Hi, we keep losing work on small bonded parts because they arrive with an organic film on them. I want our own benchtop vacuum plasma cleaner for labs and small production cells, about 200 a year. It sits under a shelf on a bench, so keep it within 670 wide, 750 deep and 650 high with the door shut, everything that sticks out included, and under 95 kg without the pump. People load two levels of flat parts, each level 160 x 160 with parts up to 40 high and 1.5 kg in all, and the trays must lift out for washing. Operators should be able to shut it with one hand, see the glow, press start and walk off. No tuning by hand.

The customer's pump stands beside it: 8 m3/h, 400 W, KF25 connection. From door shut to 30 Pa should take under a minute. Stay at 13.56 MHz, because customers' recipes are written for it, with at least 250 W into the plasma. Oxygen and argon arrive at 3 to 6 bar in 6 mm tube, and each flow is set and read on the front. The bench also has air at 4 to 6 bar. Everything, pump included, runs from one 220 V, 50 Hz, 10 A socket.

Two things I won't bend on. There is never RF with the door open, and after a stop or a power cut everything shuts, nothing leaks back from the pump line, and it stays off until someone presses start. And service wants to swap the RF generator from the front as a standard 19 inch, 3U unit (482.6 x 132.5 over the ears, holes 465 x 120.65). Nothing inside the chamber may shed oil, grease or zinc.

The designer's answer:

## What the vacuum and the bench ask

- Door: the seal runs on a 216 mm square, so the atmosphere presses with 0.216² x 101,300 = 4.7 kN.
- Pump-down: a 200 x 200 x 270 chamber holds 10.8 L. At 8 m3/h (2.22 L/s), 10.8 / 2.22 x ln(101,300 / 30) = 40 s, before losses in the pipe.
- RF: I take a 300 W amplifier. In a 50 ohm line that is √(2 x 300 x 50) = 173 V peak and 2.4 A. A plasma may look like only a few ohms, so the current beyond the matcher is far higher.

## Fitting under the shelf

| Choice | Taken | Loses, and why |
|---|---|---|
| Layout | chamber above the generator | side by side: 482.6 + a 296 door = 779 wide, over 670 |
| Chamber | square, bent sheet | round tube: two levels with slides need at least a 234 bore, so 11.6 L or more, and brackets to seat flat slides |
| Door hinge | on a floating bar | fixed hinge: holds the far seal off, see below |
| Matcher | bolted behind the chamber | on a cable: the cable would carry the plasma's full current |
| Isolation valve | air opens, spring shuts | air both ways: stays put when the air fails |

A welded frame of 25 x 25 x 1.5 tube has a 162.5 high lower bay for the 3U generator and a 312.5 high upper bay. Controls and a mounting plate for the electrics fill the space right of the chamber.

## A box that resists the atmosphere

Sides, roof and floor are 5 mm 316L. Taken as a strip 200 wide with fixed corners, a wall sees 0.101 x 200² / (2 x 5²) = 81 MPa at the corner. At 3 mm it would be 224 MPa, about yield. The two bent channels meet in the middle of roof and floor, where bending is half that at the corners.

The window is borosilicate, 80 x 10. Supported at its rim it sees 1.2 x 0.101 x (40 / 10)² = 1.9 MPa, against about 7 usually allowed.

## A door that shuts square onto its seal

The seal is a hollow 6 mm silicone cord in a groove 4.5 deep, so it stands out 1.5. With a fixed hinge the door would touch the near seal 41 mm from the axis, and the far seal, at 257 mm, would still be 1.5 x 257 / 41 - 1.5 = 7.9 mm off. So the hinges sit on a bar that floats 1.0 mm on two guides. Springs hold it out, and the vacuum draws it in until door and flange meet.

A magnet replaces a latch. Squeezing 833 mm of cord by 0.5 takes about 29 N, acting 149 mm from the hinge. At the magnet, 283 mm out, that is 15 N. I expect a pull of about 24 N across the gap.

## Feeding two trays

Live electrodes lie at top and bottom. The upper tray is earthed. The lower tray lies 3 mm over its electrode, too close for a glow between them, and is live. Trays slide in PTFE grooves, and spring leaves make contact at their rear edges. A PTFE pusher on the door brings both trays to within 3 mm of home.

In plain grooves a loaded tray would drop out after 203 mm. So each tray carries a 5 mm pin, which meets a PTFE stop on the right slide after 100 mm, with 103 mm still in the slides. A tug of 50 N bends the pin with 50 x 14 / (π x 5³ / 32) = 57 MPa; even soft AlMg3 yields only at about 80. The stop's two pegs are pressed lightly into the slide, 0.03 mm oversize, and a hand lifts it off when the tray is to be washed.

## Tuning without an operator

Two motor-driven air capacitors and a coil do the matching. The load capacitor has 24 rotor vanes with 0.5 mm gaps: 48 gaps x 8.85 pF/m x 1,534 mm² / 0.5 mm = 1,300 pF. A fixed 220 pF stands beside it. The tune capacitor has 12 rotor vanes with 1 mm gaps, about 325 pF. Insulating couplings keep RF off the motors.

## When power or air fails

The 40 mm piston, less its 10 mm stem, gives 1,178 mm² x 0.4 = 471 N at 4 bar. Fully open, the spring needs about 354 N and the air inside the bellows 0.101 x π / 4 x 24² = 46 N more, so about 70 N is left for friction and the bellows' own stiffness. On the seat the spring leaves about 187 N. Air let into the pump line pushes back with only 62 N. A bellows keeps the stem's grease out of the vacuum.

Gas and vent valves are spring-shut. Stop, overheating or a power cut drops a self-holding relay that only Start pulls in. RF is cut two ways: door and vacuum relays drop the contactor that feeds the amplifier's supply, and a separate enable line passes the matcher's cover switch.

## Pieces, materials and processes

At 200 a year, cutting and bending without dedicated tools suits nearly everything.

| Pieces | Material | Process, and what it asks |
|---|---|---|
| Frame | S235 tube | saw, drill, weld; vent holes in closed tubes |
| Panels, deck | DC01, 1.2 and 2 | laser, brake, powder coat |
| Brackets, generator chassis | galvanised DX51D | laser, brake; pressed-in nuts |
| Chamber | 316L | laser, brake, mill, TIG |
| Isolation valve | 316L; 6061 cylinder, brass piston | mill, turn, weld |
| Door, hinge bar, bezel | 6061-T6 | mill, turn; the door's dovetail groove has an entry for its cutter |
| Trays, electrodes | 5052, 3 mm | laser; electrode tongues bent, tray pins welded on |
| Slides, pusher, tray stops | PTFE | mill |
| Feedthrough insulators | alumina | fire, grind |
| Vanes; shafts, bars | brass | laser; turn; soldered in grooves |
| Wipers | silvered phosphor bronze | laser, form |

Bought: RF amplifier, supplies, controller, touch panel, motors, flowmeters with needle valves, regulators, solenoids, gauges, hinges, fans, seals and fittings.

## Order of assembly

1. Weld and coat the frame; fit feet, generator runners and chamber bearers.
2. Fit the upper fascia. Complete the chamber outside, then slide it in from the front: 262 over its lugs, through an opening of 280.
3. Slide in the trays, put on their stops, hang the door and set the bar's stop screws.
4. Bolt the matcher to the chamber's return sleeve, then shim its feet, so that the feedthrough carries no side load.
5. Add pump line, gas manifold and mounting plate.
6. Slide in the generator; fit the lower fascia and rear services, wire, test, close.

## Check against the brief

| Target | Verdict |
|---|---|
| 670 x 750 x 650 | met: 606 x 660 x 583, with screw heads, door handle and pump flange |
| Under 95 kg | estimated at 72 to 82 kg; to be weighed |
| 160 x 160 x 40 on two levels | met: 180 between slides, 171 beside a tray's pin and stop, 184 ahead of the leaves, 52 above the lower tray |
| 1.5 kg a level, trays lift out | met: with 20 N on the outer half of a tray drawn half out, 20 x 52 / (98 x 3² / 6) = 7 MPa, where 5052-H32 yields at about 160; a tray comes out once its stop is lifted off |
| 30 Pa in a minute | 40 s calculated; to be tested |
| 250 W at 13.56 MHz | to be tested; see below |
| No tuning by hand | matches 1.1 to 21 ohm by calculation; to be tested |
| One-hand door, visible glow, start and walk off | 60 mm view; magnet to be tested; one press of Start is meant to run the cycle up to venting, which the controller's program has yet to show |
| Two gases, set and read in front | met: 50 to 500 sccm each; the scales are still to be calibrated for each gas |
| One 10 A socket | met: generator 2.8 A, pump 2 A and controls 0.5 A make 5.3 A running, or 6.3 A if the pump's power factor is only 0.6; the pump's starting surge is to be tested |
| No RF with door open; safe stop | provided in the circuit; to be proved by test |
| Nothing leaks back | spring-shut valve; to be leak-tested |
| KF25 pump, gas in 6 mm tube, air from 4 bar | ports met; full lift of the valve at 4 bar to be tested |
| 19 inch, 3U generator | missed: it has standard ears and holes, and it slides out at the front once the lower fascia is off; but its plugs must first be freed behind it, with another panel off. To come out with it and be unplugged in front, its four leads need about 0.4 m more each. How they fold into the 167 mm behind it, clear of its fan and never pinched, must be worked out and tried before release; the model still has the short leads |
| No oil, grease or zinc in the chamber | not shown: no greased or zinc-coated part lies in it, but the silicone door seal can give off silicone oil, which spoils bonds. Either a post-cured grade must be proved clean, or the seal must change to FKM and the magnet's sum be redone |

Weak spots:

- The wipers are sized for 12 A, so 250 W needs a plasma of at least 250 / 12² = 1.7 ohm. Below that, power must be held back. If the test finds such a plasma, the wipers must carry up to √(250 / 1.1) = 15 A, which also puts a quarter more voltage on the coil and the tune capacitor, and the high-voltage test must then cover it. The amplifier's other 50 W allow only 50 / 15² = 0.22 ohm of losses in matcher and feedthrough, still to be measured.
- At 12 A the 1.5 µH coil carries about 2.2 kV peak, and the tune capacitor may see nearly as much across 1 mm of air. That needs a high-voltage test.
- The magnet has only about 9 N in hand.
- A tray is held only while its stop is in place. If the stop is left off, if either tray goes in back to front, with its pin at the left, or if the upper tray goes in with its pin down, a loaded tray can still fall when it is pulled too far. A fitted stop doesn't keep such a wrongly turned tray from going in. Before release, trays and slides need a shape that fits only the right way round, and the stops a fixing that can't be left off.
- Oxygen passes through the customer's pump, where mineral oil can ignite in it. The pump must be dry or filled with PFPE oil, and rated for oxygen; the buyer has still to say what it is.
- The fully open door reaches 232 mm past the cabinet's left side.
- After a power cut the chamber stays under vacuum until someone vents it or starts again.

design.py (build123d, millimetres) builds the pieces and their assembly, and ends with product, the parts list, where each made piece names the folder of its shop programs. Its other words: bodies: what moves as one, the first standing still; joins: how the copies of a body hold; joints: a tree, each at 0 in the pose drawn; stops: copies that meet at the end of a range; springs: their two ends; order: each copy with the way it comes from, and how far; show: about six seconds of the product at work; bends: pressed aside as the other moves; carries: the load of its use; yearly: how many are made in a year; spec: the ratings, loads, sizes and flows of such a product; drives: what moves each axis; tools: tool points with their payload; harnesses: wires and cables with their ends, holds and runs, cut to length. Part 1 of 8:

FILE: design.py
"""Benchtop low-pressure plasma cleaner: 10.8 L chamber, 300 W at 13.56 MHz, two gases, pump outside."""
import math

from build123d import *


UP, DOWN, FRONT, BACK, LEFT, RIGHT = (0, 0, 1), (0, 0, -1), (0, -1, 0), (0, 1, 0), (-1, 0, 0), (1, 0, 0)
CUT = Mode.SUBTRACT


def corners(w, h, x=0, y=0):
    """The four corners of a w x h pattern about (x, y), anticlockwise from the lower left."""
    return [(x + sx * w / 2, y + sy * h / 2) for sx, sy in ((-1, -1), (1, -1), (1, 1), (-1, 1))]


def row(count, pitch, middle=0):
    """Evenly spaced places about a middle."""
    return [middle + (k - (count - 1) / 2) * pitch for k in range(count)]


# ================================================================ Sizes

# ---- Standards
PITCH = {3: 0.5, 4: 0.7, 5: 0.8, 6: 1, 8: 1.25, 10: 1.5}
CLEAR = {3: 3.4, 4: 4.5, 5: 5.5, 6: 6.6, 8: 9, 10: 11}
CAP_HEAD = {3: (5.5, 2.5), 4: (7, 3), 5: (8.5, 4), 6: (10, 5)}  # ISO 4762: head, key
COUNTERBORE, HEAD_SUNK = {4: 8, 5: 10, 6: 11}, 8
THREAD_LEAD, EDGE = 1, 0.5  # chamfers at a thread's start and on small turned pieces
WELD_FIT, SLIP_FIT = 0.1, 0.05  # play of a tube in its socket, and of a hub on a bought shaft
PRESS_FIT, SETTING = 0.03, 3  # a bush's oversize in its H7 seat; what a slotted hole lets its screw move
PAN_HEAD = {3: (5.6, 2.4), 4: (8, 3.1), 5: (9.5, 3.7)}  # ISO 7045: diameter, height
CLINCH = {3: (4.2, 6.3, 1.5), 4: (5.4, 7.9, 2), 6: (8.7, 11, 4)}  # hole, body, height
STANDOFF_D = {3: 4.2, 4: 7.1, 5: 7.1}
STUD_FLANGE = 1  # weld stud, ISO 13918 PT
G18, G18_PITCH, G18_CORE, G18_DEEP, G18_DRILLED = 9.73, 0.907, 8.8, 7.5, 10  # G1/8 port, ISO 228
KF25, KF16 = (40, 26.2, 28, 24), (30, 17.2, 20, 16)  # ISO 2861: flange, recess, tube, bore
KF_RIM, KF_RECESS, KF_TAPER, KF_WEB, KF_LEG = 3, 2.5, 15, 3.9, 50
RACK_W, RACK_H, RACK_HOLES, RACK_OPEN = 482.6, 132.5, (465, 120.65), 450  # 19 inch rack, 3U, IEC 60297
BUTTON_HOLE, BUTTON_NOTCH = 22.3, (3.2, 3.6)  # IEC 60947-5-1
N_THREAD, N_PITCH, N_HOLE = 15.88, 1.058, 16.1  # type N jack, 5/8-24
DIN_W, DIN_H, DIN_BASE, DIN_T = 35, 7.5, 27, 1  # top-hat rail, EN 60715
INLET_CUT, OUTLET_CUT, IEC_SCREWS = (27.5, 32), (32.5, 25), 40  # IEC 60320 C14 with fuse, and sheet F outlet
DSUB_CUT, DSUB_SCREWS = (19.6, 11.4), 25  # D-sub, shell E

# ---- Blind tapped holes, (thread, depth)
REST_TAP, SLEEVE_TAP, BAFFLE_TAP, ROD_TAP, HINGE_TAP, BAR_TAP = (4, 9), (4, 7.5), (4, 6.5), (5, 11), (5, 13), (6, 14)
END_TAP, SINK_TAP, AMPLIFIER_TAP, VALVE_TAP, PUSHER_TAP = (4, 10), (4, 9), (4, 7.5), (4, 16), (4, 8)
CATCH_TAP, RETAINER_TAP = (4, 14), (4, 9.5)  # from the faces that their pockets lie in

# ---- Frame
WIDTH, DEPTH, HEIGHT = 600, 550, 550
BASE_Z, CROSS_Z = 30, 230  # the frame's underside; the cross rail's middle
TOP_Z = BASE_Z + HEIGHT
TUBE, TUBE_R = 25, 2
TUBE_WALL, TUBE_VENT = 1.5, 4
BAY_W, BAY_D, SIDE_H = WIDTH - 2 * TUBE, DEPTH - 2 * TUBE, HEIGHT - 2 * TUBE
FLOOR_Z, SIDE_Z = BASE_Z + TUBE, BASE_Z + HEIGHT / 2
LOWER_H, UPPER_H = CROSS_Z - TUBE / 2 - FLOOR_Z, TOP_Z - CROSS_Z - 1.5 * TUBE
LOWER_Z, UPPER_Z = FLOOR_Z + LOWER_H / 2, TOP_Z - TUBE - UPPER_H / 2
SHEET, PLATE = 1.2, 2  # panels; brackets and deck; each bent at a radius of its thickness
GUSSET, SCREW_INSET = 45, 15
GUSSET_BACK = SHEET + 12  # from the outside to a gusset's far face
STRIP_W = 20  # rack strip
FOOT_PLATE, FOOT_PLATE_T, FOOT_INSET = 40, 10, 15
FOOT_D, FOOT_H, FOOT_EDGE, FOOT_THREAD = 34, 11, 1.5, 10
FOOT_STEM, FOOT_RELIEF = 34, (7.7, 3)
PAD_D, PAD_T, PAD_SEAT, PAD_SUNK = 28, 2, 28.5, 1
FLOOR_FLANGE, DECK_FLANGE = 20, 15
DECK_W, DECK_D, DECK_Z = BAY_W - 2, BAY_D + 18, CROSS_Z + TUBE / 2 + PLATE
GROMMET_HOLE, GROMMETS = 30, [(-170, 505), (180, 505), (228, 462)]  # coaxial cable, generator's cable, its cord
PLUG_HOLE, PLUG_GROMMET = 40, (-118, 500)  # passes the D-sub plugs of the matcher's cable
DECK_EARTH, DECK_BOND = (240, 430), (48, 100)  # earth studs for the frame and the chamber
RAIL_BOND = (282, 110)  # the top panel's earth stud, under the upper right rail

# ---- Panels
GAP, PANEL_FLANGE = 1.5, 10
PANEL_HOLE = 5  # wide for M4, as the standoffs sit in a weldment
VENT_L, VENT_W, VENT_PITCH, VENT_RISE, VENTS_A_ROW = 30, 4, 53, 24, 8
VENT_FIELDS = [(490, 8), (205, 4)]  # top row's height, rows
TOP_FLANGE = 20  # between the gussets
RIB_W, RIB_H, RIB_FOOT, RIB_L = 36, 14, 14, BAY_D - 10  # under the top panel
FASCIA_TAB, RIGHT_TAB, TOP_TAB, DECK_TAB = (250, 323), (340, 290), (190, 190), (250, 80)  # earth tabs, each in its panel's plane
LEFT_TAB, LEFT_DECK_TAB, REAR_TAB, FLOOR_TAB = (170, 290), (-250, 110), (-200, 100), (-150, 480)

# ---- Controls on the upper fascia, (x, z)
SCREEN_AT, SCREEN_SIZE, SCREEN_PROUD = (175, 449), (149, 93), 5
SCREEN_FOIL, SCREEN_GLASS, SCREEN_VIEW, SCREEN_LAMPS = (131, 84), (108, 66), (96, 55), [(60, z) for z in row(3, 13)]
SCREEN_CUT, SCREEN_DEEP, SCREEN_CLAMPS = (132, 80), 32, 90
GAUGE_AT, GAUGE_FACE, GAUGE_PROUD = (194, 357.5), 31, 7
GAUGE_VIEW, GAUGE_VIEW_Z, GAUGE_KEY, GAUGE_KEYS = (23, 13.5), 2, (7, 4.5), [(x, -10.5) for x in row(3, 8.6)]
GAUGE_CUT, GAUGE_DEEP = 28.5, 28
SELECTOR_AT, STOP_AT, START_AT = (244, 362), (194, 284.5), (244, 284.5)
SELECTOR_THROW, BUTTON_TRAVEL = 45, 4
METER_X, METER_Z, METER_PORTS = (103, 138), 282.5, 78  # the needles' axes; inlet to outlet
METER_W, METER_DEEP, METER_END = 26, 25, 12
METER_SCALE, FLOAT_REST, FLOAT_D, FLOAT_RISE = (22, 66), 10, 3.2, 56  # above the needle
METER_STUD = 12
LABEL_SIZE, LABEL_X, LABEL_Z = (57, 39), row(3, 59, -147.5), 245.5

# ---- Service panel, (x, z)
FAN_120, FAN_80 = (120, 105, 115.6, 42, 3.4), (80, 71.5, 76.4, 35, 3)  # frame, screws, duct, hub, struts
FAN_T, FAN_FLANGE = 25, 4
FAN_AT, INLET_AT, OUTLET_AT, PANEL_EARTH = (60, 465), (232, 315), (232, 375), (232, 430)
BULKHEADS, BULKHEAD_HOLE = [(86, 272), (114, 272), (30, 272)], 14.2  # gas A, gas B, air
PIPE_HOLE, GRILLE_SLOT, GRILLE_PITCH = 44, 4, 7
HATCH_AT, HATCH, HATCH_R = (-136, 395), (256, 250), 10  # matcher, isolation valve and Pirani gauge come out here, and the panel with the services stays
HATCH_COVER, HATCH_CORNER, HATCH_SCREWS = (270, 286), 26, corners(190, 268)
ISOLATOR_AT, ISOLATOR_HOLE, ISOLATOR_SCREWS, ISOLATOR_THROW = (195, 485), 10, corners(36, 36), 90

# ---- Chamber; places on it are (x, z) from its axis
CH_X, CH_Z = -86, 401
CH_SIZE, CH_DEEP, CH_WALL, CH_R = 200, 270, 5, 9  # inside
CH_OUT = CH_SIZE + 2 * CH_WALL
MOUTH_Y, FLANGE_T = -20, 18
REBATE, REAR_T, SOCKET = 2, 12, 4  # the shell's seat in the flange; rear wall; seats of the stubs
REBATE_SIZE = CH_OUT + 0.4
REAR_Y = MOUTH_Y + CH_DEEP
PORT_Y = REAR_Y + REAR_T
SHELL_L = CH_DEEP - FLANGE_T + REBATE
CHAMBER_CUT = (280, 220)  # in the fascia
LUG_W, LUG_L, LUG_Z, LUG_BOLT, LUG_Y, LUG_PITCH = 26, 40, -88, 122, 130, 170
BEARER_X, BEARER_FOOT, BEARER_TOP, BEARER_L, BEARER_BOLT = 110, 34, 24, 220, 88
STUB_L = 30
PUMP_PORT, PIRANI_PORT, RF_PORT = (50, 0), (0, 70), (-40, -28)
GAS_PORT, SENSE_PORT, VENT_PORT = (78, 78), (78, -46), (78, -78)  # clear of the seam's heat
GAS_TUBE, GAS_TUBE_WALL, GAS_TUBE_R, GAS_TUBE_Y, GAS_TUBE_SEAT = 6, 1, 18, 8, 3
GAS_JET, GAS_JETS = 1, row(6, 26, -15)
HOLDER, HOLDER_NOSE, HOLDER_FLOOR, HOLDER_STUD, HOLDER_SLOT = (30, 16, 10), 8, 3, 14, 4.5  # the gas tube's holder; its stud lies behind the tube
BAFFLE_W, BAFFLE_H, BAFFLE_RISE, BAFFLE_FOOT, BAFFLE_SCREWS = 50, 60, 12, 16, 78
SENSOR_AT, SENSOR_D, SENSOR_PITCH = (128, 80), 8, 1
THERMOSTAT_AT, CHAMBER_EARTH = (85, 440), (100, 345)  # (y, z) on the right wall

# ---- Door; places on it are from the chamber's axis
DOOR_W, DOOR_H, DOOR_T, DOOR_R, DOOR_EDGE = 296, 245, 20, 14, 2
DOOR_Y = MOUTH_Y - DOOR_T
BAR_W, BAR_GAP = 30, 2
HINGE_X = -(DOOR_W + BAR_GAP) / 2
BAR_X = HINGE_X - (BAR_GAP + BAR_W) / 2
BAR_BOLTS, BAR_HOLE, BAR_PASS = row(2, 216), 7, 16  # the two stop screws; their holes in the flange, and those for their heads in the fascia
BAR_PINS, BAR_BUSH, BAR_PIN_HOLE = row(2, 80), (18, 16, 15), 16.5  # the two guides stand so close that a warm flange does not bind them
BAR_SEAT, BAR_PIN_L, BAR_PIN_PLAY, BAR_PIN_BORE = 15, 17, 0.08, 5  # pressed so deep into the bar, and standing so far out; 50 N on the open door's handle bend one alone with 36 MPa
BAR_POCKET = 16  # for a spring behind each hinge
BAR_SPRING = (2, 15, 4, 24, 16)  # wire, outside, coils, free, fitted: 130 N each hold the bar on its stops up to 28 N m, of which the open door's weight takes 7
HINGE, HINGE_T, HINGE_KNUCKLE, HINGE_HOLES, HINGE_Z = 40, 5, 9, 25, row(2, 153)
HANDLE_X, HANDLE_D, HANDLE_SPAN, HANDLE_RISE, HANDLE_R = 137.5, 10, 100, 35, 12
NOTCH_X, NOTCH_W, NOTCH_H, NOTCH_R = 97, 60, 7, 2
REST_W, REST_DROP = 55, 5
REST_PLAY, REST_LEAD, REST_TAIL, REST_SCREWS, REST_SINK = 0.2, (6, 1.5), 16, 36, 9
SEAL_SQUARE, SEAL_R, SEAL_CORD, SEAL_GROOVE = 216, 18, 6, (10.5, 4.5, 60)  # the dovetail groove's middle line; its floor, depth and flanks
SEAL_ENTRY = SEAL_GROOVE[0] + 0.2
SEAL_PRESS = 0.5  # the stop screws are set so that the vented door already squeezes the seal so far
BAR_FLOAT = SEAL_CORD - SEAL_GROOVE[1] - SEAL_PRESS
CATCH_AT, CATCH_D, CATCH_POCKET, MAGNET_T, KEEPER_T, KEEPER_SUNK = (134, 0), 20, 21, 6, 3, 0.1  # pulls with about 24 N across a gap of 1, where the seal pushes back with 15 N
DOOR_BONDS, BOND_GROOVE, BOND_L = [(x, 0) for x in row(2, 236)], (160, 3, 1.8), 156  # RF gaskets each side of the seal; their grooves' length, width and depth
BEZEL_D, BEZEL_T, BEZEL_EDGE, BEZEL_CONE, BEZEL_CONE_DEEP, VIEW_D = 135, 15, 3, 85, 12, 60
BEZEL_THREAD, BEZEL_PITCH, BEZEL_RELIEF, WINDOW_SEAT, SEAT_RELIEF, BEZEL_SPIGOT = 100, 1, (0.8, 2), 9, 100.5, 8.5
WINDOW_D, WINDOW_T, WINDOW_POCKET, WINDOW_RING = 80, 10, 80.6, (66, 3)
CUSHION_BORE, CUSHION_T = 64, 1
BEZEL_PIN, BEZEL_PIN_Z = (6, 6), 6  # a hole in the rim's underside for a pin spanner, which seats the bezel with 9 N m
GROOVE_WIDE, GROOVE_DEEP = 1.4, 0.76  # face grooves, in cords of their O-rings

# ---- Shelves
SHELF_T, TRAY_TOP = 3, -7  # the upper tray, from the chamber's axis
SHELF_W, SHELF_L, SHELF_Y, SHELF_R, LEVEL = 188, 210, -5, 2, 55
TRAY_Z = [TRAY_TOP - SHELF_T, TRAY_TOP - LEVEL - SHELF_T]  # undersides: earthed tray; tray over the lower electrode
DARK_GAP = 3  # too narrow for a glow to burn in
TRAY_OVER = SHELF_T + DARK_GAP
ELECTRODE_Z = [TRAY_TOP + LEVEL, TRAY_Z[1] - TRAY_OVER]
PERF_D, PERF_PITCH, PERF_COUNT, PERF_Y = 10, 19, (9, 9), 118
GRIP_SLOT, GRIP_Y = (50, 14), 17
ELECTRODE_L, ELECTRODE_NOTCH, TONGUE_H, TONGUE_R = 208, (70, 30, 8), 31, 4  # the notch's width, depth and corners
TRAY_TRAVEL = 100  # up to its stop
PUSHER_AT, PUSHER_SIZE, PUSHER_PLAY = (60, -36), (16, 76), 2  # on the door; it ends so far before the trays when they are home
PUSHER_T, PUSHER_WEB, PUSHER_SCREWS = SHELF_Y - MOUTH_Y - PUSHER_PLAY, 6, [(0, y) for y in row(2, 24)]
SLIDE_T, SLIDE_L, SLIDE_Y, SLIDE_BELOW, SLIDE_ABOVE = 10, 212, 2, 19, 15  # heights from the lowest groove's floor
SLIDE_GROOVE, SLIDE_PLAY, SLIDE_LEAD, SLIDE_END = 5.2, 0.5, (8, 1.5), (4, 3)  # lead-in's length and flare; cross cut's width and overrun
SLIDE_REACH, SLIDE_STRAY = SHELF_Y + SHELF_L - SLIDE_Y, 3  # the front stud's slot lets a warm slide grow
SLIDE_STUDS, SLIDE_STUD_Z, SLIDE_HOLE, SLIDE_BORE, SLIDE_WEB, SLIDE_RELIEF = row(2, 150, 106), -10, 5, 12, 4.5, (6.5, 1.2)
TRAY_STOP, TRAY_STOP_AT, TRAY_NOSE = (18, 17, 10), (15, 9.5), (7.7, 4)  # its middle from the slide's front and from the wall; width and drop of the nose beside the slide
TRAY_PEG, TRAY_PEGS = (5, 5), [(x, 5) for x in row(2, 10, TRAY_STOP_AT[0])]
TRAY_PIN = (5, 14)
TRAY_PIN_AT = (85, SLIDE_Y + TRAY_STOP_AT[0] + (TRAY_STOP[0] + TRAY_PIN[0]) / 2 + TRAY_TRAVEL - SHELF_Y)  # from the middle of the tray's front edge

# ---- RF feedthrough
INSULATOR_D, INSULATOR_T, SPIGOT_D, RF_FIT = 40, 10, 20, 0.3
ROD_D, ROD_COLLAR, ROD_POST, ROD_INSIDE, ROD_THREAD = 8, (24, 5), 12, 21, 14
SPIGOT_L, INNER_T = REAR_T - SOCKET - 0.5, SOCKET + DARK_GAP  # the inner insulator is sunk in the wall
INSULATOR_RING, ROD_RING = (25, 2.5), (ROD_D, 2.5)
SLEEVE_D, SLEEVE_BORE, SLEEVE_L, SLEEVE_SCREWS, SLEEVE_WEB = 84, 46, 22, 42, 14
RETURN_SCREWS = corners(56, 20)  # draw the matcher's wall onto the sleeve, and so squeeze the gasket
GASKET_D, GASKET_W, GASKET_GROOVE = 76, 2.7, (3.2, 1.8)
BUS_W, BUS_T, BUS_ENDS, BUS_SHIELD = 26, 8, (-58, 80), 52
BUS_Y = REAR_Y - DARK_GAP - BUS_T
LEAF_W, LEAF_T, LEAF_R, LEAF_SCREWS, LEAF_SCREW_Z = 22, 0.8, 3.2, 10, 14
LEAF_FOOT, LEAF_TIP, LEAF_Y = (20, 5), (18, 9), SHELF_Y + SHELF_L - 8  # the foot's ends above the tray; the lead-in's length and rise, which keep a free leaf's tip 5 over the tray; where it bears
EARTH_LEAF_X = row(2, 66, RF_PORT[0])  # the return flanks the feed
LEAF_PRESS, LEAF_FREE = 0.4, 3  # drawn so far into the tray, and bent so many degrees further: the live leaf presses with 13 N, each earth leaf with 8 N
TONGUE_SCREW_Z = TRAY_OVER + SHELF_T + LEAF_SCREW_Z

# ---- Pump line
PUMP_X = CH_X + PUMP_PORT[0]
VALVE_Y, VALVE_Z = PORT_Y + STUB_L + KF_WEB + KF_LEG, CH_Z + PUMP_PORT[1] - KF_LEG
PIPE_Y, PIPE_Z, PIPE_END = VALVE_Y + KF_LEG + KF_WEB, VALVE_Z - KF_WEB - KF_LEG, DEPTH + 30
PIPE_L = PIPE_END - PIPE_Y - 2 * (STUB_L + SOCKET)
STAY_Y, STAY_W, STAY_ABOVE, STAY_FOOT, STAY_BOLTS, STAY_BOLT_Y = 505, 80, 14, 28, 50, 17
STAY_FORK, PIPE_LUG_H, PIPE_LUG_SCREWS, PIPE_SETTING = 33, 40, 56, 5  # the lug's slots let the pipe lie 2.5 higher or lower

# ---- Isolation valve; heights are from its lower port's face
VALVE_W, VALVE_R, VALVE_BORE, VALVE_SEAT, VALVE_TOP, VALVE_LIFT = 58, 3, 36, 36, 78, 8
VALVE_FOOT = KF_LEG - VALVE_W / 2
VALVE_ROOM = (46, VALVE_SEAT + 1, KF_LEG + KF25[3] / 2 + 1)  # across, from, to: leaves 750 mm2 round the open poppet, for ports of 450
VALVE_SCREWS, VALVE_STEP, VALVE_FIT, BREATHER = corners(40, 40), 2, 0.1, 2.5  # tie screws; height of spigots and weld bosses; their play; air holes
SEAT_RING, BODY_RING, STEM_RING, PISTON_RING = (25, 3), (39, 2), (10, 2), (35, 3)
POPPET_D, POPPET_T, POPPET_RECESS = 34, 8, 31.4
POPPET_PIN, POPPET_PIN_Z = (3, 4), 5  # a pin spanner holds the poppet by this hole while the piston's nut is tightened, so that the bellows takes no torque
RETAINER_D, RETAINER_ROOT, RETAINER_T, RETAINER_LAND = 26.4, 21.4, 2.2, 0.2  # with the recess it forms a dovetail whose mouth is 2.5 wide, for a cord of 3
STEM_D, STEM_CLEAR, STEM_THREAD, STEM_END, STEM_THREADED = STEM_RING[0], 11, 6, 22, 13
BELLOWS_D, BELLOWS_BORE, BELLOWS_Z = 30, 18, VALVE_SEAT + POPPET_T + VALVE_STEP
BELLOWS_L = VALVE_TOP - 2 * VALVE_STEP - BELLOWS_Z
BELLOWS_PLY, BELLOWS_FOLDS = 0.1, 26
WELD_LIP, WELD_NECK = 0.5, 27  # the thin rims that the bellows is welded to, and the relief behind them
GUIDE_D, GUIDE_Z, STEM_BUSH = 16, BELLOWS_Z + VALVE_LIFT, (12, STEM_D, 12)  # the guide's end stops the lift
CYLINDER_D, CYLINDER_BORE, CYLINDER_Z, CYLINDER_WALL, CYLINDER_LEAD, CYLINDER_SPIGOT = 48, 40, 96, 4, (0.6, 1.6), 9  # 470 N at 4 bar
GLAND_Z, GLAND_LAND, STEM_GROOVE, PISTON_GROOVE = CYLINDER_Z + CYLINDER_SPIGOT, 3, (13.4, 2.7), 4
CIRCLIP_GROOVE, CIRCLIP_SUNK = (21, 1.1), 2.6  # DIN 472, bore 20
AIR_Z, AIR_SPOT, AIR_TAP, AIR_R, BREATHER_Z = 88, (10, 1), (5, 6), 14, (69, 84)  # M5 port and its riser; the holes that air the bellows
PISTON_Z, PISTON_T, PISTON_BOSS = GLAND_Z + 1, 10, 20
VALVE_SPRING, SPRING_POCKET = (3.5, 28, 5, 48, 39), 29  # wire, outside, coils, free, fitted: 187 N on the seat, 354 N open; it is slack while the tie screws still hold by 5
YOKE_W, YOKE_T = 52, 4

# ---- Gas manifold and pilot valve
MANIFOLD_AT, MANIFOLD = (55, 385), (40, 124, 32)
STATIONS = row(3, 32)  # vent, gas A, gas B, from the front
CORE_THREAD, CORE_PITCH, CORE_DEEP, SEAT_DEEP, ORIFICE, FEED_X = 14, 1, 8, 10, 2.5, 4.5
SEAT_D, SEAT_RISE = 3.2, 1  # the seat is a raised rim, so that 7 bar hold the plunger on it with only 4.5 N
CORE_RING, CORE_GLAND = (12, 2), (15.1, 2.6)  # the O-ring round a core's neck, and its counterbore
GALLERY, GALLERY_Z, FEED_D, FEED_Z, DRILL_PAST = 6, 9, 3, 16, 1.5
MANIFOLD_BOLTS, PLUNGER_LIFT = [(-14, -52), (14, 52)], 1
PILOT_AT, PILOT_BOLTS = (85, 190), [(-17.5, 9), (17.5, 9)]

# ---- Matcher; places on it are from the middle of its floor
MATCH_W, MATCH_D, MATCH_H, MATCH_LIP = 180, 200, 176, 18  # outside
# The return sleeve places the matcher. Shims then fill the gap under each foot, 3 to 9 in steps of 0.5, and its hole lets it lie 2 aside.
MATCH_FOOT_HOLE, SHIM, SHIM_SLOT, SHIM_PACK = 8, (25, 15), 5, 6
MATCH_X, MATCH_Y, MATCH_Z = -170, PORT_Y + SLEEVE_L + MATCH_D / 2, DECK_Z + SHIM_PACK
MATCH_INNER = MATCH_W - 2 * PLATE
CASE_SIDE, CASE_REAR, COVER_SIDE, COVER_REAR = 42, 130, 152, 54  # the cover laps over these walls
MATCH_FEET, COVER_SCREWS, COVER_SCREW_Z = corners(150, 174), row(2, 170), 33  # the front screws end 19 from the nearest live vane
CAP_X, CAP_Z, CAP_Y = row(2, 88), 58, -70  # load, tune; axis height; inner face of the front plates
# Vanes: their thickness, which is also the air gap, and how many a rotor has. The load capacitor stands across the 50 ohm line, at 175 V peak.
# With its padder it gives 270 to 1540 pF, which matches 21 to 1.1 ohm; until the plasma has struck, the generator holds its power so that 12 A circulate at most.
LOAD_VANES, TUNE_VANES = VANES = (0.5, 24), (1, 12)  # 50 to 1320 pF; 20 to 330 pF
VANE_GROOVE, VANE_PLAY = 2, 0.1  # each vane is soldered into a turned groove of this depth, which places it
ROTOR_R, ROTOR_HUB, ROTOR_SEAT = 34, 8, 14
STATOR_W, STATOR_H, STATOR_DROP, STATOR_CLEAR, STATOR_R = 72, 44, 2, 11, 5
STATOR_BARS, STATOR_BAR_L, STATOR_BAR, STATOR_START = [(-19, -39), (19, -39)], 100, 10, 7
CAP_L = 2 * STATOR_START + (4 * TUNE_VANES[1] + 1) * TUNE_VANES[0]
END_W, END_T, END_ABOVE, END_SHOULDER, END_SCREWS, END_HOLE = 76, 8, 26, 22, 60, 4.1
JOURNAL, JOURNAL_PLAY, END_PLAY, TAIL_D, SHAFT_TAIL, SHAFT_FLAT = 10, 0.04, 0.2, 6, 17, (2.5, 10)
BUSH = (14, 8, 18, 2)  # outside, length, flange, its thickness
WIPER_W, WIPER_T, WIPER_SCREWS, WIPER_PRESS = 16, 0.8, [(-4, 19), (4, 19)], 0.4  # 4 N and 4 A a finger; they also hold the rotor against its rear bush
WIPER_LINE = [(-4, 0.3), (0, 1.5), (5, 0), (24, 0)]  # up from the shaft's axis, and into the plate's bore
WIPER_FINGERS, WIPER_FINGER_W, WIPER_SLIT, WIPER_ROOT = 3, 2.3, 0.8, 14
STRAP_T, STRAP_FROM, STRAP_END, STRAP_STEP, STRAP_SCREW = 1, 15.5, 8, 31, 42  # above the capacitor's axis
COIL_D, COIL_TUBE, COIL_WALL, COIL_TURNS, COIL_Z, COIL_EYE, COIL_HOLE, COIL_EASE = 50, 6, 1, 8.5, 68, 14, 4.2, 4  # 1.5 uH
COIL_VENT = (1.5, 70)  # drains the plating bath; its place down the first leg
NUT_M4, PADDER_D, PADDER_L = 3.2, 25, 42
PARTITION_Y = CAP_Y + CAP_L + END_T + NUT_M4 + PADDER_L
PARTITION_W, PARTITION_SCREWS, PARTITION_SCREW_Y = 164, row(2, 144), 11
MOTOR, MOTOR_L, MOTOR_HOLES, MOTOR_PILOT, MOTOR_SHAFT, MOTOR_SHAFT_L = 42.3, 34, 31, 22, 5, 24  # NEMA 17
MOTOR_FLOAT = 1  # in the partition's holes: the coupling lines a motor up before its screws are tightened
COUPLING_D, COUPLING_L, COUPLING_START, COUPLING_BORES = 25, 36, 77, (11.5, 19.5)
COUPLING_SCREWS, COUPLING_SCREW_L, STOP_PIN_Z, STOP_PIN, STOP_PIN_ROOT, STOP_R = (6, 23), 10, 31.5, 3, 4, 16
MATCH_BOARD, MATCH_BOARD_Z, BOARD_T, BOARD_R, BOARD_INSET, BOARD_HOLE = (140, 60), 134, 1.6, 2, 5, 3.2
DETECTOR_PADS, FEED_HOLE = [(x, -25) for x in row(2, 24)], 10  # RF in and out on the board; the partition's hole behind the second
MATCH_JACK, MATCH_DSUB = (0, 84), (52, 110)  # (x, z) on the rear wall
COVER_SWITCH_AT, FINGER, FINGER_NOTCH = (-45, 118), (7, 4, 10), (11, 12)  # a finger, set in a slot of the cover, drops through a notch in the rear wall onto its plunger
ROD_END_Y = MATCH_Y + CAP_Y - END_T - WIPER_T - STRAP_T

# ---- Generator; places on its face and rear wall are (x, z) from the face's middle
GEN_Z, GEN_FACE, GEN_FACE_GAP = 136, (442, 131.5), 0.8
POWER_AT, POWER_HOLE = (-140, 0), 19.2
LCD_AT, LCD_WINDOW = (-59, 2.5), (95, 49)
LCD_HOLES, LCD_FRAME = (110, 58), (100, 53)
KNOB_AT, KNOB_D, KNOB_T, KNOB_EDGE = (25.5, 0), 29, 9, 0.6
KNOB_BORE, KNOB_SCREW_Z, KNOB_HOLE = (6, 7), 4, 9
KEY_SIZE, KEYS = (14, 8), [(x, z) for x in row(5, 20, 111) for z in (8.5, -9.5)]
KEY_HOLE, GEN_FACE_R, OPENING_R = [side + 0.6 for side in KEY_SIZE], 0.5, 1
GRIP_X, GRIP_W, GRIP_L, GRIP_H, GRIP_HOLES = 202, 24, 120, 42, 102
GRIP_FOOT, GRIP_BAR, GRIP_R, GRIP_SEAT = 19, 11, 32, 18
GEN_W, GEN_D, GEN_H = 430, 380, 128
GEN_Y, GEN_BASE = SHEET + GEN_D / 2, GEN_Z - GEN_H / 2
EAR_L, EAR_SCREW_Y, EAR_SCREWS = 34, 22, row(2, 70)
LID_FLANGE, LID_SCREWS, LID_SCREW_Z = 16, row(3, 135), 9
RUNNER_L, RUNNER_Y, RUNNER_WEB, RUNNER_FOOT, RUNNER_LIP, RUNNER_BOLT, RUNNER_BOLTS = 372, 199, 196, 26, 12, 180, row(2, 280)
RUNNER_NOTCH = (15, 27)  # from the web and from each end: clears the rack ear
HOLD_DOWN, HOLD_DOWN_L = 16, 240  # square tube, 1.5 over the lid
ANGLE_LEG, ANGLE_L, LID_LIP = 16, 86, 7  # corner angles; the lid's front flange
PANEL_BOARD, PANEL_BOARD_AT = (170, 64), (88, 0)
PANEL_BOARD_HOLES = [(x, z) for x in row(3, 80) for z in row(2, 54)]
# on the chassis floor, (x, y) from its middle
SUPPLY, SUPPLY_HOLES, SUPPLY_AT = (124, 225, 41), (50, 150), (140, -15)
AUX, AUX_HOLES, AUX_AT = (82, 99, 30), (62, 74), (-140, -65)
CONTACTOR_AT, CONTACTOR_LUGS, CONTACTOR_LUG = (35, 82), [(-17.5, -35), (17.5, 35)], (10, 14, 3)  # on the right wall, (y, z)
SINK, SINK_AT, SINK_BASE, SINK_LEG, SINK_FIN, SINK_FINS = (120, 200, 50), (0, 55), 10, 8, 3, 9
SINK_SCREWS, SINK_GAP = (SINK[0] - SINK_LEG, 160), (SINK[0] - 2 * SINK_LEG - SINK_FINS * SINK_FIN) / (SINK_FINS + 1)
HOOD_Y, HOOD_RISE, HOOD_FOOT, HOOD_PLAY, HOOD_SCREWS = SINK[1] / 2 - 4, 40, 15, 0.8, [(x, -9) for x in row(2, 80)]  # from the sink's top
HOOD_NOTCH = (16, 24)
AMPLIFIER, AMPLIFIER_HOLES = (100, 160, 28), (88, 148)
FILTER_BOARD, FILTER_AT, GEN_EARTH = (110, 130), (-140, 85), (190, 165)
FACE_EARTH, FACE_EARTH_PASS, GEN_BOND = (-175, 10), 14, (-195, -128)  # the face's stud, its hole in the chassis, and its mate on the floor
GEN_FAN_AT, GEN_JACK, GEN_INLET, GEN_DSUBS = (0, -16), (-170, 20), (160, 24), [(-100, 24), (90, 24)]

# ---- Mounting plate; places on it are (y, z) from (MOUNT_Y, MOUNT_Z)
MOUNT_X, MOUNT_Y, MOUNT_L, MOUNT_BELOW, MOUNT_FLANGE = 160, 290, 380, 152, 30
MOUNT_Z, BRACE_Z = DECK_Z + MOUNT_BELOW, TOP_Z - TUBE - PLATE
MOUNT_ABOVE = BRACE_Z - MOUNT_Z
BRACE_Y, BRACE_STUD_X, BRACE_W, BRACE_ENDS, BRACE_FORK = row(2, 280), 281, 30, (10, 7), 8  # two braces tie its top to studs under the upper right rail
MOUNT_BOLTS, MOUNT_BOLT_X, MOUNT_GROMMET = row(3, 150), 18, (164, -118)
BRACE_SPAN = BRACE_STUD_X - MOUNT_X + MOUNT_BOLT_X
DIN_L, DIN_Y, DIN_Z, DIN_SCREWS = 330, 18, (58, -76), row(3, 150)
DUCT_W, DUCT_H, DUCT_L, DUCT_SCREWS = 25, 40, 296, row(2, 240)
DUCTS = [(-8, 136, 0), (-8, -22, 0), (-8, -132, 0), (-170, 2, 90)]  # middle and turn
# width, height, depth from the rail's face, height of the front, depth of the shoulders
PLC, ANALOGUE, RELAY = (90, 100, 70, 50, 47.5), (45, 100, 70, 50, 47.5), (6.2, 90, 76, 60, 50)
RAIL_SUPPLY, CONTACTOR, BREAKER = (36, 90, 91, 70, 81), (45, 58, 73, 34.8, 51.1), (35.6, 85, 68, 45, 44)
TERMINAL, END_STOP = (5.2, 47.7, 42, 33.4, 31.5), (8, 45, 30, 25, 22)
MAINS_BLOCK, TERMINALS_Y = (36, 58, 50, 34.8, 45), 8  # the middle of the lower row
HOOK_PLAY, END_SCREW_AT, END_SCREW_L = 0.2, (0, 8), 25
ENTRY, SECOND_ENTRY = 22, 30  # the clamps' mouths, above the plate; a relay has tiers of clamps, and a contactor's clamps are made for two like wires
DUCT_WALL, DUCT_SLOT, DUCT_PITCH = 1.2, 8, 20
# the terminals from the front, by what is wired to them from below
FIELD = {"supply": ["GND"], "selector": ["24V_RAW", "+24V"], "stop": ["+24V", "CLEAR"], "start": ["+24V", "START"], "hold": ["READY", "RUN"], "gauge": ["+24V", "GND", "VACUUM"], "door": ["+24V", "GND", "DOOR"],
         "screen": ["+24V", "GND", "RS485_A", "RS485_B"], "pirani": ["+24V", "GND", "PRESSURE"], "generator": ["+24V", "GND", "INTERLOCK", "SET_IN", "FWD_OUT", "REF_OUT", "RF_COIL", "RF_OFF"], "heat": ["CLEAR", "READY"],
         "vent": ["VENT", "GND"], "a": ["GAS_A", "GND"], "b": ["GAS_B", "GND"], "pilot": ["PILOT", "GND"], "fan": ["+24V", "GND"]}
TERMINAL_NETS = [(device, net) for device, nets in FIELD.items() for net in nets]
TERMINALS, EARTH_TERMINALS = len(TERMINAL_NETS), 5  # each earth wire has a clamp of its own
BRIDGES, BRIDGE_BAR, BRIDGE_PIN = {"+24V": 4, "GND": -4}, (3.2, 5), (3, 1.2, 15)  # each net's shaft in the terminals

# ---- Bought units
NUT = {3: (5.5, 2.4), 4: (7, NUT_M4), 8: (13, 6.8)}  # ISO 4032: flats, height
THIN_NUT = {8: (13, 4), 10: (16, 5), 12: (18, 6), 14: (21, 7)}  # ISO 4035
WASHER = {4: (9, 4.3, 0.8), 10: (20, 10.5, 2)}  # ISO 7089
THICK_WASHER, FLANGE_NUT = (12, 4.3, 3), (10, 6, 14.2, 1.5)  # both bridge wide holes; DIN 6923 M6: flats, height, flange, its thickness
ROD_WASHER = (18, 8.4, 2)  # DIN 6796: keeps the stack tight when the copper grows more than the ceramic; drawn flat
SLIDE_WASHER = (9, 4.3, 1)  # DIN 6796: follows the PTFE as it settles; drawn flat
CAP_NUT = (12.5, 15, 11)  # DIN 1587 M8: dome, height, depth of thread
LOCK_NUT, SEALING_WASHER = (10, 5.2, 7), (11, 6.7, 1)  # ISO 7040 M6: flats, hexagon, height
HOSE, FITTING_MOUTH, ELBOW_AXIS, ELBOW_MOUTH = 6, 19, 14, 21  # push-in fittings
FERRULE_NUT, FERRULE_DEEP, FERRULE_AXIS, FERRULE_MOUTH, FERRULE_BORE = (14, 12.5), 15, 19, 27, 4  # compression fittings: the nut's flats and length, and how deep the tube goes in
REGULATOR_D, REGULATOR_L, CHECK_BODY, CHECK_L = 19, 50, (16, 4, 30), 44  # gas regulators; the back-pressure valves' flats, from, to
UNION_THREAD, UNION_OUT, UNION_IN = 14, 12, 22
KF_CLAMP_H, KF_CLAMP_OVER, KF_RING_H, KF_CORD = 16, 15, 8, 5
PIRANI_NECK, PIRANI_W, PIRANI_H = 28, 33, 85
PLUNGER_D, PLUNGER_TOP, CORE_D, CORE_L, CORE_HEX, SOLENOID = 6, 18, 10, 7, 4, (28, 22, 30)
PILOT, PILOT_COIL = (44, 27, 18), 38
SENSOR_L, SENSOR_THREAD, SENSOR_BACK = 40, 28, 0.3  # it must see the vented aluminium door 1.3 off
BUTTON_D, BUTTON_BEZEL, BUTTON_BARREL, BUTTON_NUT, BUTTON_DEEP = 22.5, (29.5, 11), (22, 18), (28, 5), 52
SELECTOR_GRIP, SELECTOR_TALL = 6, 22
BUTTON_CATCH = (12, 1.6, -16.2, -14.7)  # the carrier's two hooks, half sunk in the barrel: width, thickness, from, to
POWER_D, POWER_HEAD, POWER_BARREL, POWER_TRAVEL = 14.5, (22, 2), (19, 30), 2.5
METER_BORE_Z, METER_SEAT_Z, METER_CHAMBER, METER_FLANGE, METER_STUD_L, METER_PLUG = 16, 12, 8, (17, 2), 16, (10, 3)
BONNET_THREAD, BONNET_DEEP, BONNET_H, NEEDLE_D, NEEDLE_PITCH, NEEDLE_TURNS = 10, 6, 5, 5, 0.5, 4
METER_KNOB_D, METER_KNOB_Z, METER_KNOB_L, METER_CAP_D = 20, 31, 16, 15
LCD_STANDOFF, PANEL_STANDOFF, BOARD_STANDOFF = 8, 12, 8
TACT, TACT_H, KEY_TRAVEL, KEY_PROUD = 6, 3.5, 0.25, 0.5
ENCODER, ENCODER_H, ENCODER_SHAFT, ENCODER_FLAT, KNOB_GAP = 12, 6.5, 15, 1.5, 0.8
ENCODER_LUGS = (2.8, 1.5, 11.2)  # their slots' length, width and pitch
JACK_OUT, JACK_IN, PLUG_NUT, PLUG_L, PLUG_ANGLE, PLUG_ARM = 18, 9, (21, 10, 18), 32, 14, 30
FILM = 0.2  # labels and foils
TIE_BASE, TIE_BRIDGE, TIE_TUNNEL, RING_T = (19, 1.5), (8, 4.5), (4, 1.8), 0.8  # tie mounts; a ring terminal's thickness
SOCKET_TABS, TAB_L, SWITCH_TABS, SWITCH_TAB_L = {"L": (-7, -3), "N": (7, -3), "PE": (0, 6)}, 8, corners(8, 8), 7
INLET_DEEP, FILTER_DEEP, OUTLET_DEEP = 24, 48, 22
ISOLATOR_W, ISOLATOR_DEEP, ISOLATOR_TAP, ISOLATOR_CLAMPS, ISOLATOR_PLATE = 46, 44, 10, (20, 30), (48, 3)  # the clamps' pitch and depth
SPINDLE_D, SPINDLE_SQUARE, SPINDLE_END, SPINDLE_TAP = 8, 5, 15, 8
ISOLATOR_KNOB, ISOLATOR_GRIP, ISOLATOR_KNOB_Z = (30, 5), (40, 12, 22), 3.5
EARTH_TAB_L, EARTH_BLADE, EARTH_FOOT = 12, (0.8, 6.3), (18, 10)  # the blade is to DIN 46244
CONTACT_X, CONTACT_PITCH, SCREEN_SOCKET, LCD_HEADER, XH_HIGH = -10, 26, (10, -28), (35, -24), 7
SUPPLY_STEP, SUPPLY_PITCH = 14, 9.5
GUARD_WIRE, GUARD_RINGS = 2, 9
TOOTHED_WASHER = (8, 4.3, 0.5)  # DIN 6798 A, pressed flat
THERMOSTAT_D, THERMOSTAT_H, THERMOSTAT_STUDS, THERMOSTAT_TABS, THERMOSTAT_EAR = 16, 11, 24, 12, 0.6
SNAP_SWITCH, SNAP_HOLES, SNAP_PLUNGER, SNAP_TABS = (27.8, 15.9, 10.3), [(-11.1, 5.15), (11.1, -5.15)], (6.3, 8.8), (-4, 4)  # V3 size; the plunger as the cover holds it, 0.75 past switching


# ================================================================ Features that many pieces share

def place(x, y, z, out=UP, turn=0):
    """A place whose z points along out. On an upright face x runs to the right and y up, as seen from outside."""
    across = {BACK: LEFT, RIGHT: BACK, LEFT: FRONT}.get(out, RIGHT)
    return Location(Plane((x, y, z), across, out)) * Location((0, 0, 0), (0, 0, turn))


def disc(d, z0, z1, spots=((0, 0),), mode=Mode.ADD, on=Location()):
    """Cylinders or round holes from z0 to z1."""
    with Locations(*[on * Location((x, y, (z0 + z1) / 2)) for x, y in spots]):
        Cylinder(d / 2, abs(z1 - z0), mode=mode)


def block(w, h, z0, z1, spots=((0, 0),), mode=Mode.ADD, r=0, on=Location()):
    """Blocks or pockets w x h from z0 to z1, with corners of radius r."""
    with BuildSketch(Plane(on).offset(z0)) as outline:
        with Locations(*spots):
            RectangleRounded(w, h, r) if r else Rectangle(w, h)
    extrude(outline.sketch, z1 - z0, mode=mode)


def slots(length, width, z0, z1, spots, turn=0, on=Location()):
    """Round-ended slots from z0 to z1."""
    with BuildSketch(Plane(on).offset(z0)) as outline:
        with Locations(*spots):
            SlotOverall(length, width, rotation=turn)
    extrude(outline.sketch, z1 - z0, mode=CUT)


def hexagon(flats, z0, z1, mode=Mode.ADD, on=Location()):
    with BuildSketch(Plane(on).offset(z0)) as outline:
        RegularPolygon(flats / 2, 6, major_radius=False)
    extrude(outline.sketch, z1 - z0, mode=mode)


def turned(*profile, mode=Mode.ADD):
    """A profile of (radius, z) revolved about z."""
    with BuildSketch(Plane.XZ) as outline:
        Polygon(*profile, align=None)
    revolve(outline.sketch, Axis.Z, mode=mode)


def tapped(m, deep, spots, on):
    """Blind tapped holes in the face on; the core hole goes two pitches deeper."""
    disc(m, -deep, 0, spots, CUT, on)
    disc(m - PITCH[m], -deep - 2 * PITCH[m], 0, spots, CUT, on)


def groove_sizes(o_ring):
    """Inside, outside and depth of the face groove for an O-ring under vacuum, which lies on its inner wall."""
    bore, cord = o_ring
    return bore, bore + 2 * GROOVE_WIDE * cord, GROOVE_DEEP * cord


def ring_groove(o_ring, on):
    """That groove, in the face on."""
    inside, outside, deep = groove_sizes(o_ring)
    with BuildSketch(Plane(on)) as outline:
        Circle(outside / 2)
        Circle(inside / 2, mode=CUT)
    extrude(outline.sketch, -deep, mode=CUT)


def grille(fan, at, z0, z1, on=Location()):
    """Finger-proof slots over a fan's duct, and its screw holes."""
    radius = fan[2] / 2
    for y in row(int(2 * radius / GRILLE_PITCH) - 1, GRILLE_PITCH):
        reach = round(math.sqrt(radius ** 2 - y ** 2))
        slots(reach - 2, GRILLE_SLOT, z0, z1, [(x, at[1] + y) for x in row(2, reach + 2, at[0])], on=on)
    disc(CLEAR[4], z0, z1, corners(fan[1], fan[1], *at), CUT, on)


def socket_cut(size, screws, at, z0, z1, on=Location()):
    """The opening of a panel socket, with a screw hole at each side."""
    block(*size, z0, z1, [at], CUT, 2, on)
    disc(BOARD_HOLE, z0, z1, [(x, at[1]) for x in row(2, screws, at[0])], CUT, on)


def pan(w, h, t, east=0, north=0, west=0, south=0):
    """Folded sheet w x h outside, its underside on z = 0, with flanges of these outside heights."""
    bend = 2 * t
    x0, x1 = -w / 2 + bend * bool(west), w / 2 - bend * bool(east)
    y0, y1 = -h / 2 + bend * bool(south), h / 2 - bend * bool(north)
    with BuildPart() as sheet:
        with Locations((x0, y0, 0)):
            Box(x1 - x0, y1 - y0, t, align=Align.MIN)
        for high, start, out, length in ((east, (x1, y1), RIGHT, y1 - y0), (north, (x0, y1), BACK, x1 - x0), (west, (x0, y0), LEFT, y1 - y0), (south, (x1, y0), FRONT, x1 - x0)):
            if high:
                with BuildSketch(Plane(start, out, Vector(out).cross(Vector(UP)))):
                    with Locations((0, bend)):
                        Circle(bend)
                        Circle(t, mode=CUT)
                    Rectangle(bend, bend, align=Align.MIN, mode=Mode.INTERSECT)
                    with Locations((t, bend)):
                        Rectangle(t, high - bend, align=Align.MIN)
                extrude(amount=length)
    return sheet.part


def folded(line, t, width, r=None):
    """A strip bent along a middle line of (x, z), with inside radius r; its width lies evenly about y = 0."""
    r = r or t
    points = [Vector(p) for p in line]
    ways = [(b - a).normalized() for a, b in zip(points, points[1:])]
    pairs = list(zip(ways[:1] + ways, ways + ways[-1:]))
    shifts = [Vector(UP).cross(a + b) * (t / 2 / (1 + a.dot(b))) for a, b in pairs]
    with BuildPart() as strip:
        with BuildSketch(Plane.XZ) as section:
            Polygon(*[p - s for p, s in zip(points, shifts)], *[p + s for p, s in zip(points, shifts)][::-1], align=None)
            for p, s, (a, b) in list(zip(points, shifts, pairs))[1:-1]:
                inward = s * math.copysign(1, a.cross(b).Z)
                fillet(section.vertices().sort_by_distance(p + inward)[0], r)
                fillet(section.vertices().sort_by_distance(p - inward)[0], r + t)
        extrude(amount=width / 2, both=True)
    return strip.part


def hat(w, rise, foot, length):
    """A hat section of panel sheet along y, with its feet on z = 0."""
    half, low, high = w / 2, SHEET / 2, rise + SHEET / 2
    return folded([(-half - foot, low), (-half, low), (-half, high), (half, high), (half, low), (half + foot, low)], SHEET, length)


def ring(outside, bore, length):
    with BuildPart() as part:
        disc(outside, 0, length)
        disc(bore, 0, length, mode=CUT)
    return part.part


def coil_spring(size):
    """The room that a compression spring takes as fitted."""
    wire, outside, _, _, fitted = size
    return ring(outside, outside - 2 * wire, fitted)


def kf_end(size, length):
    """A KF flange with its face on z = 0 and its tube up to length."""
    flange, recess, tube, bore = (d / 2 for d in size)
    back = KF_RIM + (flange - tube) * math.tan(math.radians(KF_TAPER))
    with BuildPart() as end:
        turned((bore, KF_RECESS), (recess, KF_RECESS), (recess, 0), (flange, 0), (flange, KF_RIM), (tube, back), (tube, length), (bore, length))
    return end.part


def board_holes(size, x=0, y=0):
    return corners(size[0] - 2 * BOARD_INSET, size[1] - 2 * BOARD_INSET, x, y)


def bare_board(size, holes):
    with BuildPart() as board:
        block(*size, 0, BOARD_T, r=BOARD_R)
        disc(BOARD_HOLE, 0, BOARD_T, holes, CUT)
    return board.part


def from_behind(at, middle=0):
    """A place (x, z) of the product as it reads on a face that looks to the rear."""
    return -at[0], at[1] - middle


# ================================================================ Frame

def frame_tube(length, mitred=False, side=TUBE):
    """Square tube along x; the mitres leave the long side at -z."""
    with BuildPart() as tube:
        with BuildSketch(Plane.YZ):
            RectangleRounded(side, side, TUBE_R)
            RectangleRounded(side - 2 * TUBE_WALL, side - 2 * TUBE_WALL, TUBE_R - TUBE_WALL, mode=CUT)
        extrude(amount=length / 2, both=True)
        if mitred:
            with BuildSketch(Plane.XZ):
                Trapezoid(length, side, 45)
            extrude(amount=side, both=True, mode=Mode.INTERSECT)
    return tube.part


def make_post():
    return frame_tube(HEIGHT, mitred=True)


def make_top_rail():
    return frame_tube(WIDTH, mitred=True)

STEM_SPOTS = [(x, FOOT_INSET - TUBE / 2) for x in row(2, WIDTH - 2 * FOOT_INSET)]


def make_bottom_rail():
    with BuildPart() as rail:
        add(frame_tube(WIDTH, mitred=True))
        disc(CLEAR[FOOT_THREAD], -TUBE / 2, 0, STEM_SPOTS, CUT)  # for the feet's stems
    return rail.part


def butted_rail(length):
    with BuildPart() as rail:
        add(frame_tube(length))
        disc(TUBE_VENT, -TUBE / 2, 0, mode=CUT)  # vents the hollow that the welds close
    return rail.part


def make_cross_rail():
    return butted_rail(BAY_W)


def make_side_rail():
    return butted_rail(BAY_D)


def make_hold_down_rail():
    """Keeps the generator level as it is drawn out"""
    return frame_tube(HOLD_DOWN_L, side=HOLD_DOWN)


def make_gusset():
    """Lies in a corner of an opening and carries a panel's standoff"""
    with BuildPart() as gusset:
        with BuildSketch():
            Polygon((3, 0), (GUSSET, 0), (GUSSET, 4), (4, GUSSET), (0, GUSSET), (0, 3), align=None)
        extrude(amount=PLATE)
        disc(STANDOFF_D[4], 0, PLATE, [(SCREW_INSET, SCREW_INSET)], CUT)
    return gusset.part


def make_rack_strip():
    """Upright of the 19 inch bay; the origin lies between its two holes"""
    with BuildPart() as strip:
        block(STRIP_W, LOWER_H, -PLATE / 2, PLATE / 2, [((RACK_OPEN + STRIP_W - RACK_HOLES[0]) / 2, LOWER_Z - GEN_Z)])
        disc(STANDOFF_D[5], -PLATE, PLATE, [(0, y) for y in row(2, RACK_HOLES[1])], CUT)
    return strip.part


def make_foot_plate():
    middle = FOOT_PLATE / 2 - FOOT_INSET
    with BuildPart() as plate:
        block(FOOT_PLATE, FOOT_PLATE, 0, FOOT_PLATE_T, [(middle, middle)], r=TUBE_R)
        disc(FOOT_THREAD, 0, FOOT_PLATE_T, mode=CUT)
    return plate.part


def make_foot():
    """The rim is knurled, and drawn plain"""
    with BuildPart() as foot:
        disc(FOOT_D, 0, FOOT_H)
        fillet(foot.edges().filter_by(GeomType.CIRCLE), FOOT_EDGE)
        disc(FOOT_RELIEF[0], FOOT_H, FOOT_H + FOOT_RELIEF[1])
        disc(FOOT_THREAD, FOOT_H + FOOT_RELIEF[1], FOOT_H + FOOT_STEM)
        chamfer(foot.edges().sort_by(Axis.Z)[-1], THREAD_LEAD)
        disc(PAD_SEAT, 0, PAD_SUNK, mode=CUT)
    return foot.part


def make_foot_pad():
    with BuildPart() as pad:
        disc(PAD_D, 0, PAD_T)
    return pad.part


RUNNER_SPOTS = [(x, RUNNER_Y + y) for x in row(2, 2 * RUNNER_BOLT) for y in RUNNER_BOLTS]
BEARER_SPOTS = corners(2 * BEARER_BOLT, LUG_PITCH, CH_X, LUG_Y)
MOUNT_SPOTS = [(MOUNT_X - MOUNT_BOLT_X, MOUNT_Y + y) for y in MOUNT_BOLTS]
STAY_SPOTS = [(x, STAY_Y - STAY_BOLT_Y) for x in row(2, STAY_BOLTS, PUMP_X)]
MANIFOLD_SPOTS = [(MANIFOLD_AT[0] + x, MANIFOLD_AT[1] + y) for x, y in MANIFOLD_BOLTS]
PILOT_SPOTS = [(PILOT_AT[0] + y, PILOT_AT[1] - x) for x, y in PILOT_BOLTS]
MATCH_SPOTS = [(MATCH_X + x, MATCH_Y + y) for x, y in MATCH_FEET]


def make_floor():
    """Lies with its flanges down"""
    with BuildPart() as floor:
        add(pan(BAY_W, BAY_D, SHEET, *[FLOOR_FLANGE] * 4))
        disc(CLINCH[4][0], 0, SHEET, [(x, DEPTH / 2 - y) for x, y in RUNNER_SPOTS], CUT)
    return floor.part


def make_deck():
    """Carries all that stands in the upper bay"""
    holes = [(CLINCH[6][0], BEARER_SPOTS + MOUNT_SPOTS + STAY_SPOTS), (CLINCH[4][0], MANIFOLD_SPOTS + MATCH_SPOTS), (CLINCH[3][0], PILOT_SPOTS), (GROMMET_HOLE, GROMMETS),
             (PLUG_HOLE, [PLUG_GROMMET])]
    with BuildPart() as deck:
        add(pan(DECK_W, DECK_D, PLATE, east=DECK_FLANGE, west=DECK_FLANGE))
        for d, spots in holes:
            disc(d, 0, PLATE, [(x, y - DEPTH / 2) for x, y in spots], CUT)
    return deck.part


def make_generator_runner():
    """Foot, web, running face and guiding lip; the origin lies under the web"""
    top, lip = GEN_BASE - FLOOR_Z, GEN_W / 2 + 0.5 + PLATE / 2 - RUNNER_WEB
    with BuildPart() as runner:
        add(folded([(-RUNNER_FOOT, PLATE / 2), (0, PLATE / 2), (0, top - PLATE / 2), (lip, top - PLATE / 2), (lip, top + RUNNER_LIP)], PLATE, RUNNER_L))
        disc(CLEAR[4], 0, PLATE, [(RUNNER_BOLT - RUNNER_WEB, y) for y in RUNNER_BOLTS], CUT)
        block(RUNNER_FOOT, 2 * RUNNER_NOTCH[1], 0, top + RUNNER_LIP, [(RUNNER_NOTCH[0] + RUNNER_FOOT / 2, y) for y in row(2, RUNNER_L)], CUT)
    return runner.part


def make_chamber_bearer():
    """A Z section from the deck to the chamber's lugs"""
    top = CH_Z + LUG_Z - DECK_Z
    with BuildPart() as bearer:
        add(folded([(-BEARER_FOOT, PLATE / 2), (0, PLATE / 2), (0, top - PLATE / 2), (BEARER_TOP, top - PLATE / 2)], PLATE, BEARER_L))
        disc(CLEAR[6], 0, PLATE, [(BEARER_BOLT - BEARER_X, y) for y in row(2, LUG_PITCH)], CUT)
        disc(CLINCH[6][0], top - PLATE, top, [(LUG_BOLT - BEARER_X, y) for y in row(2, LUG_PITCH)], CUT)
    return bearer.part
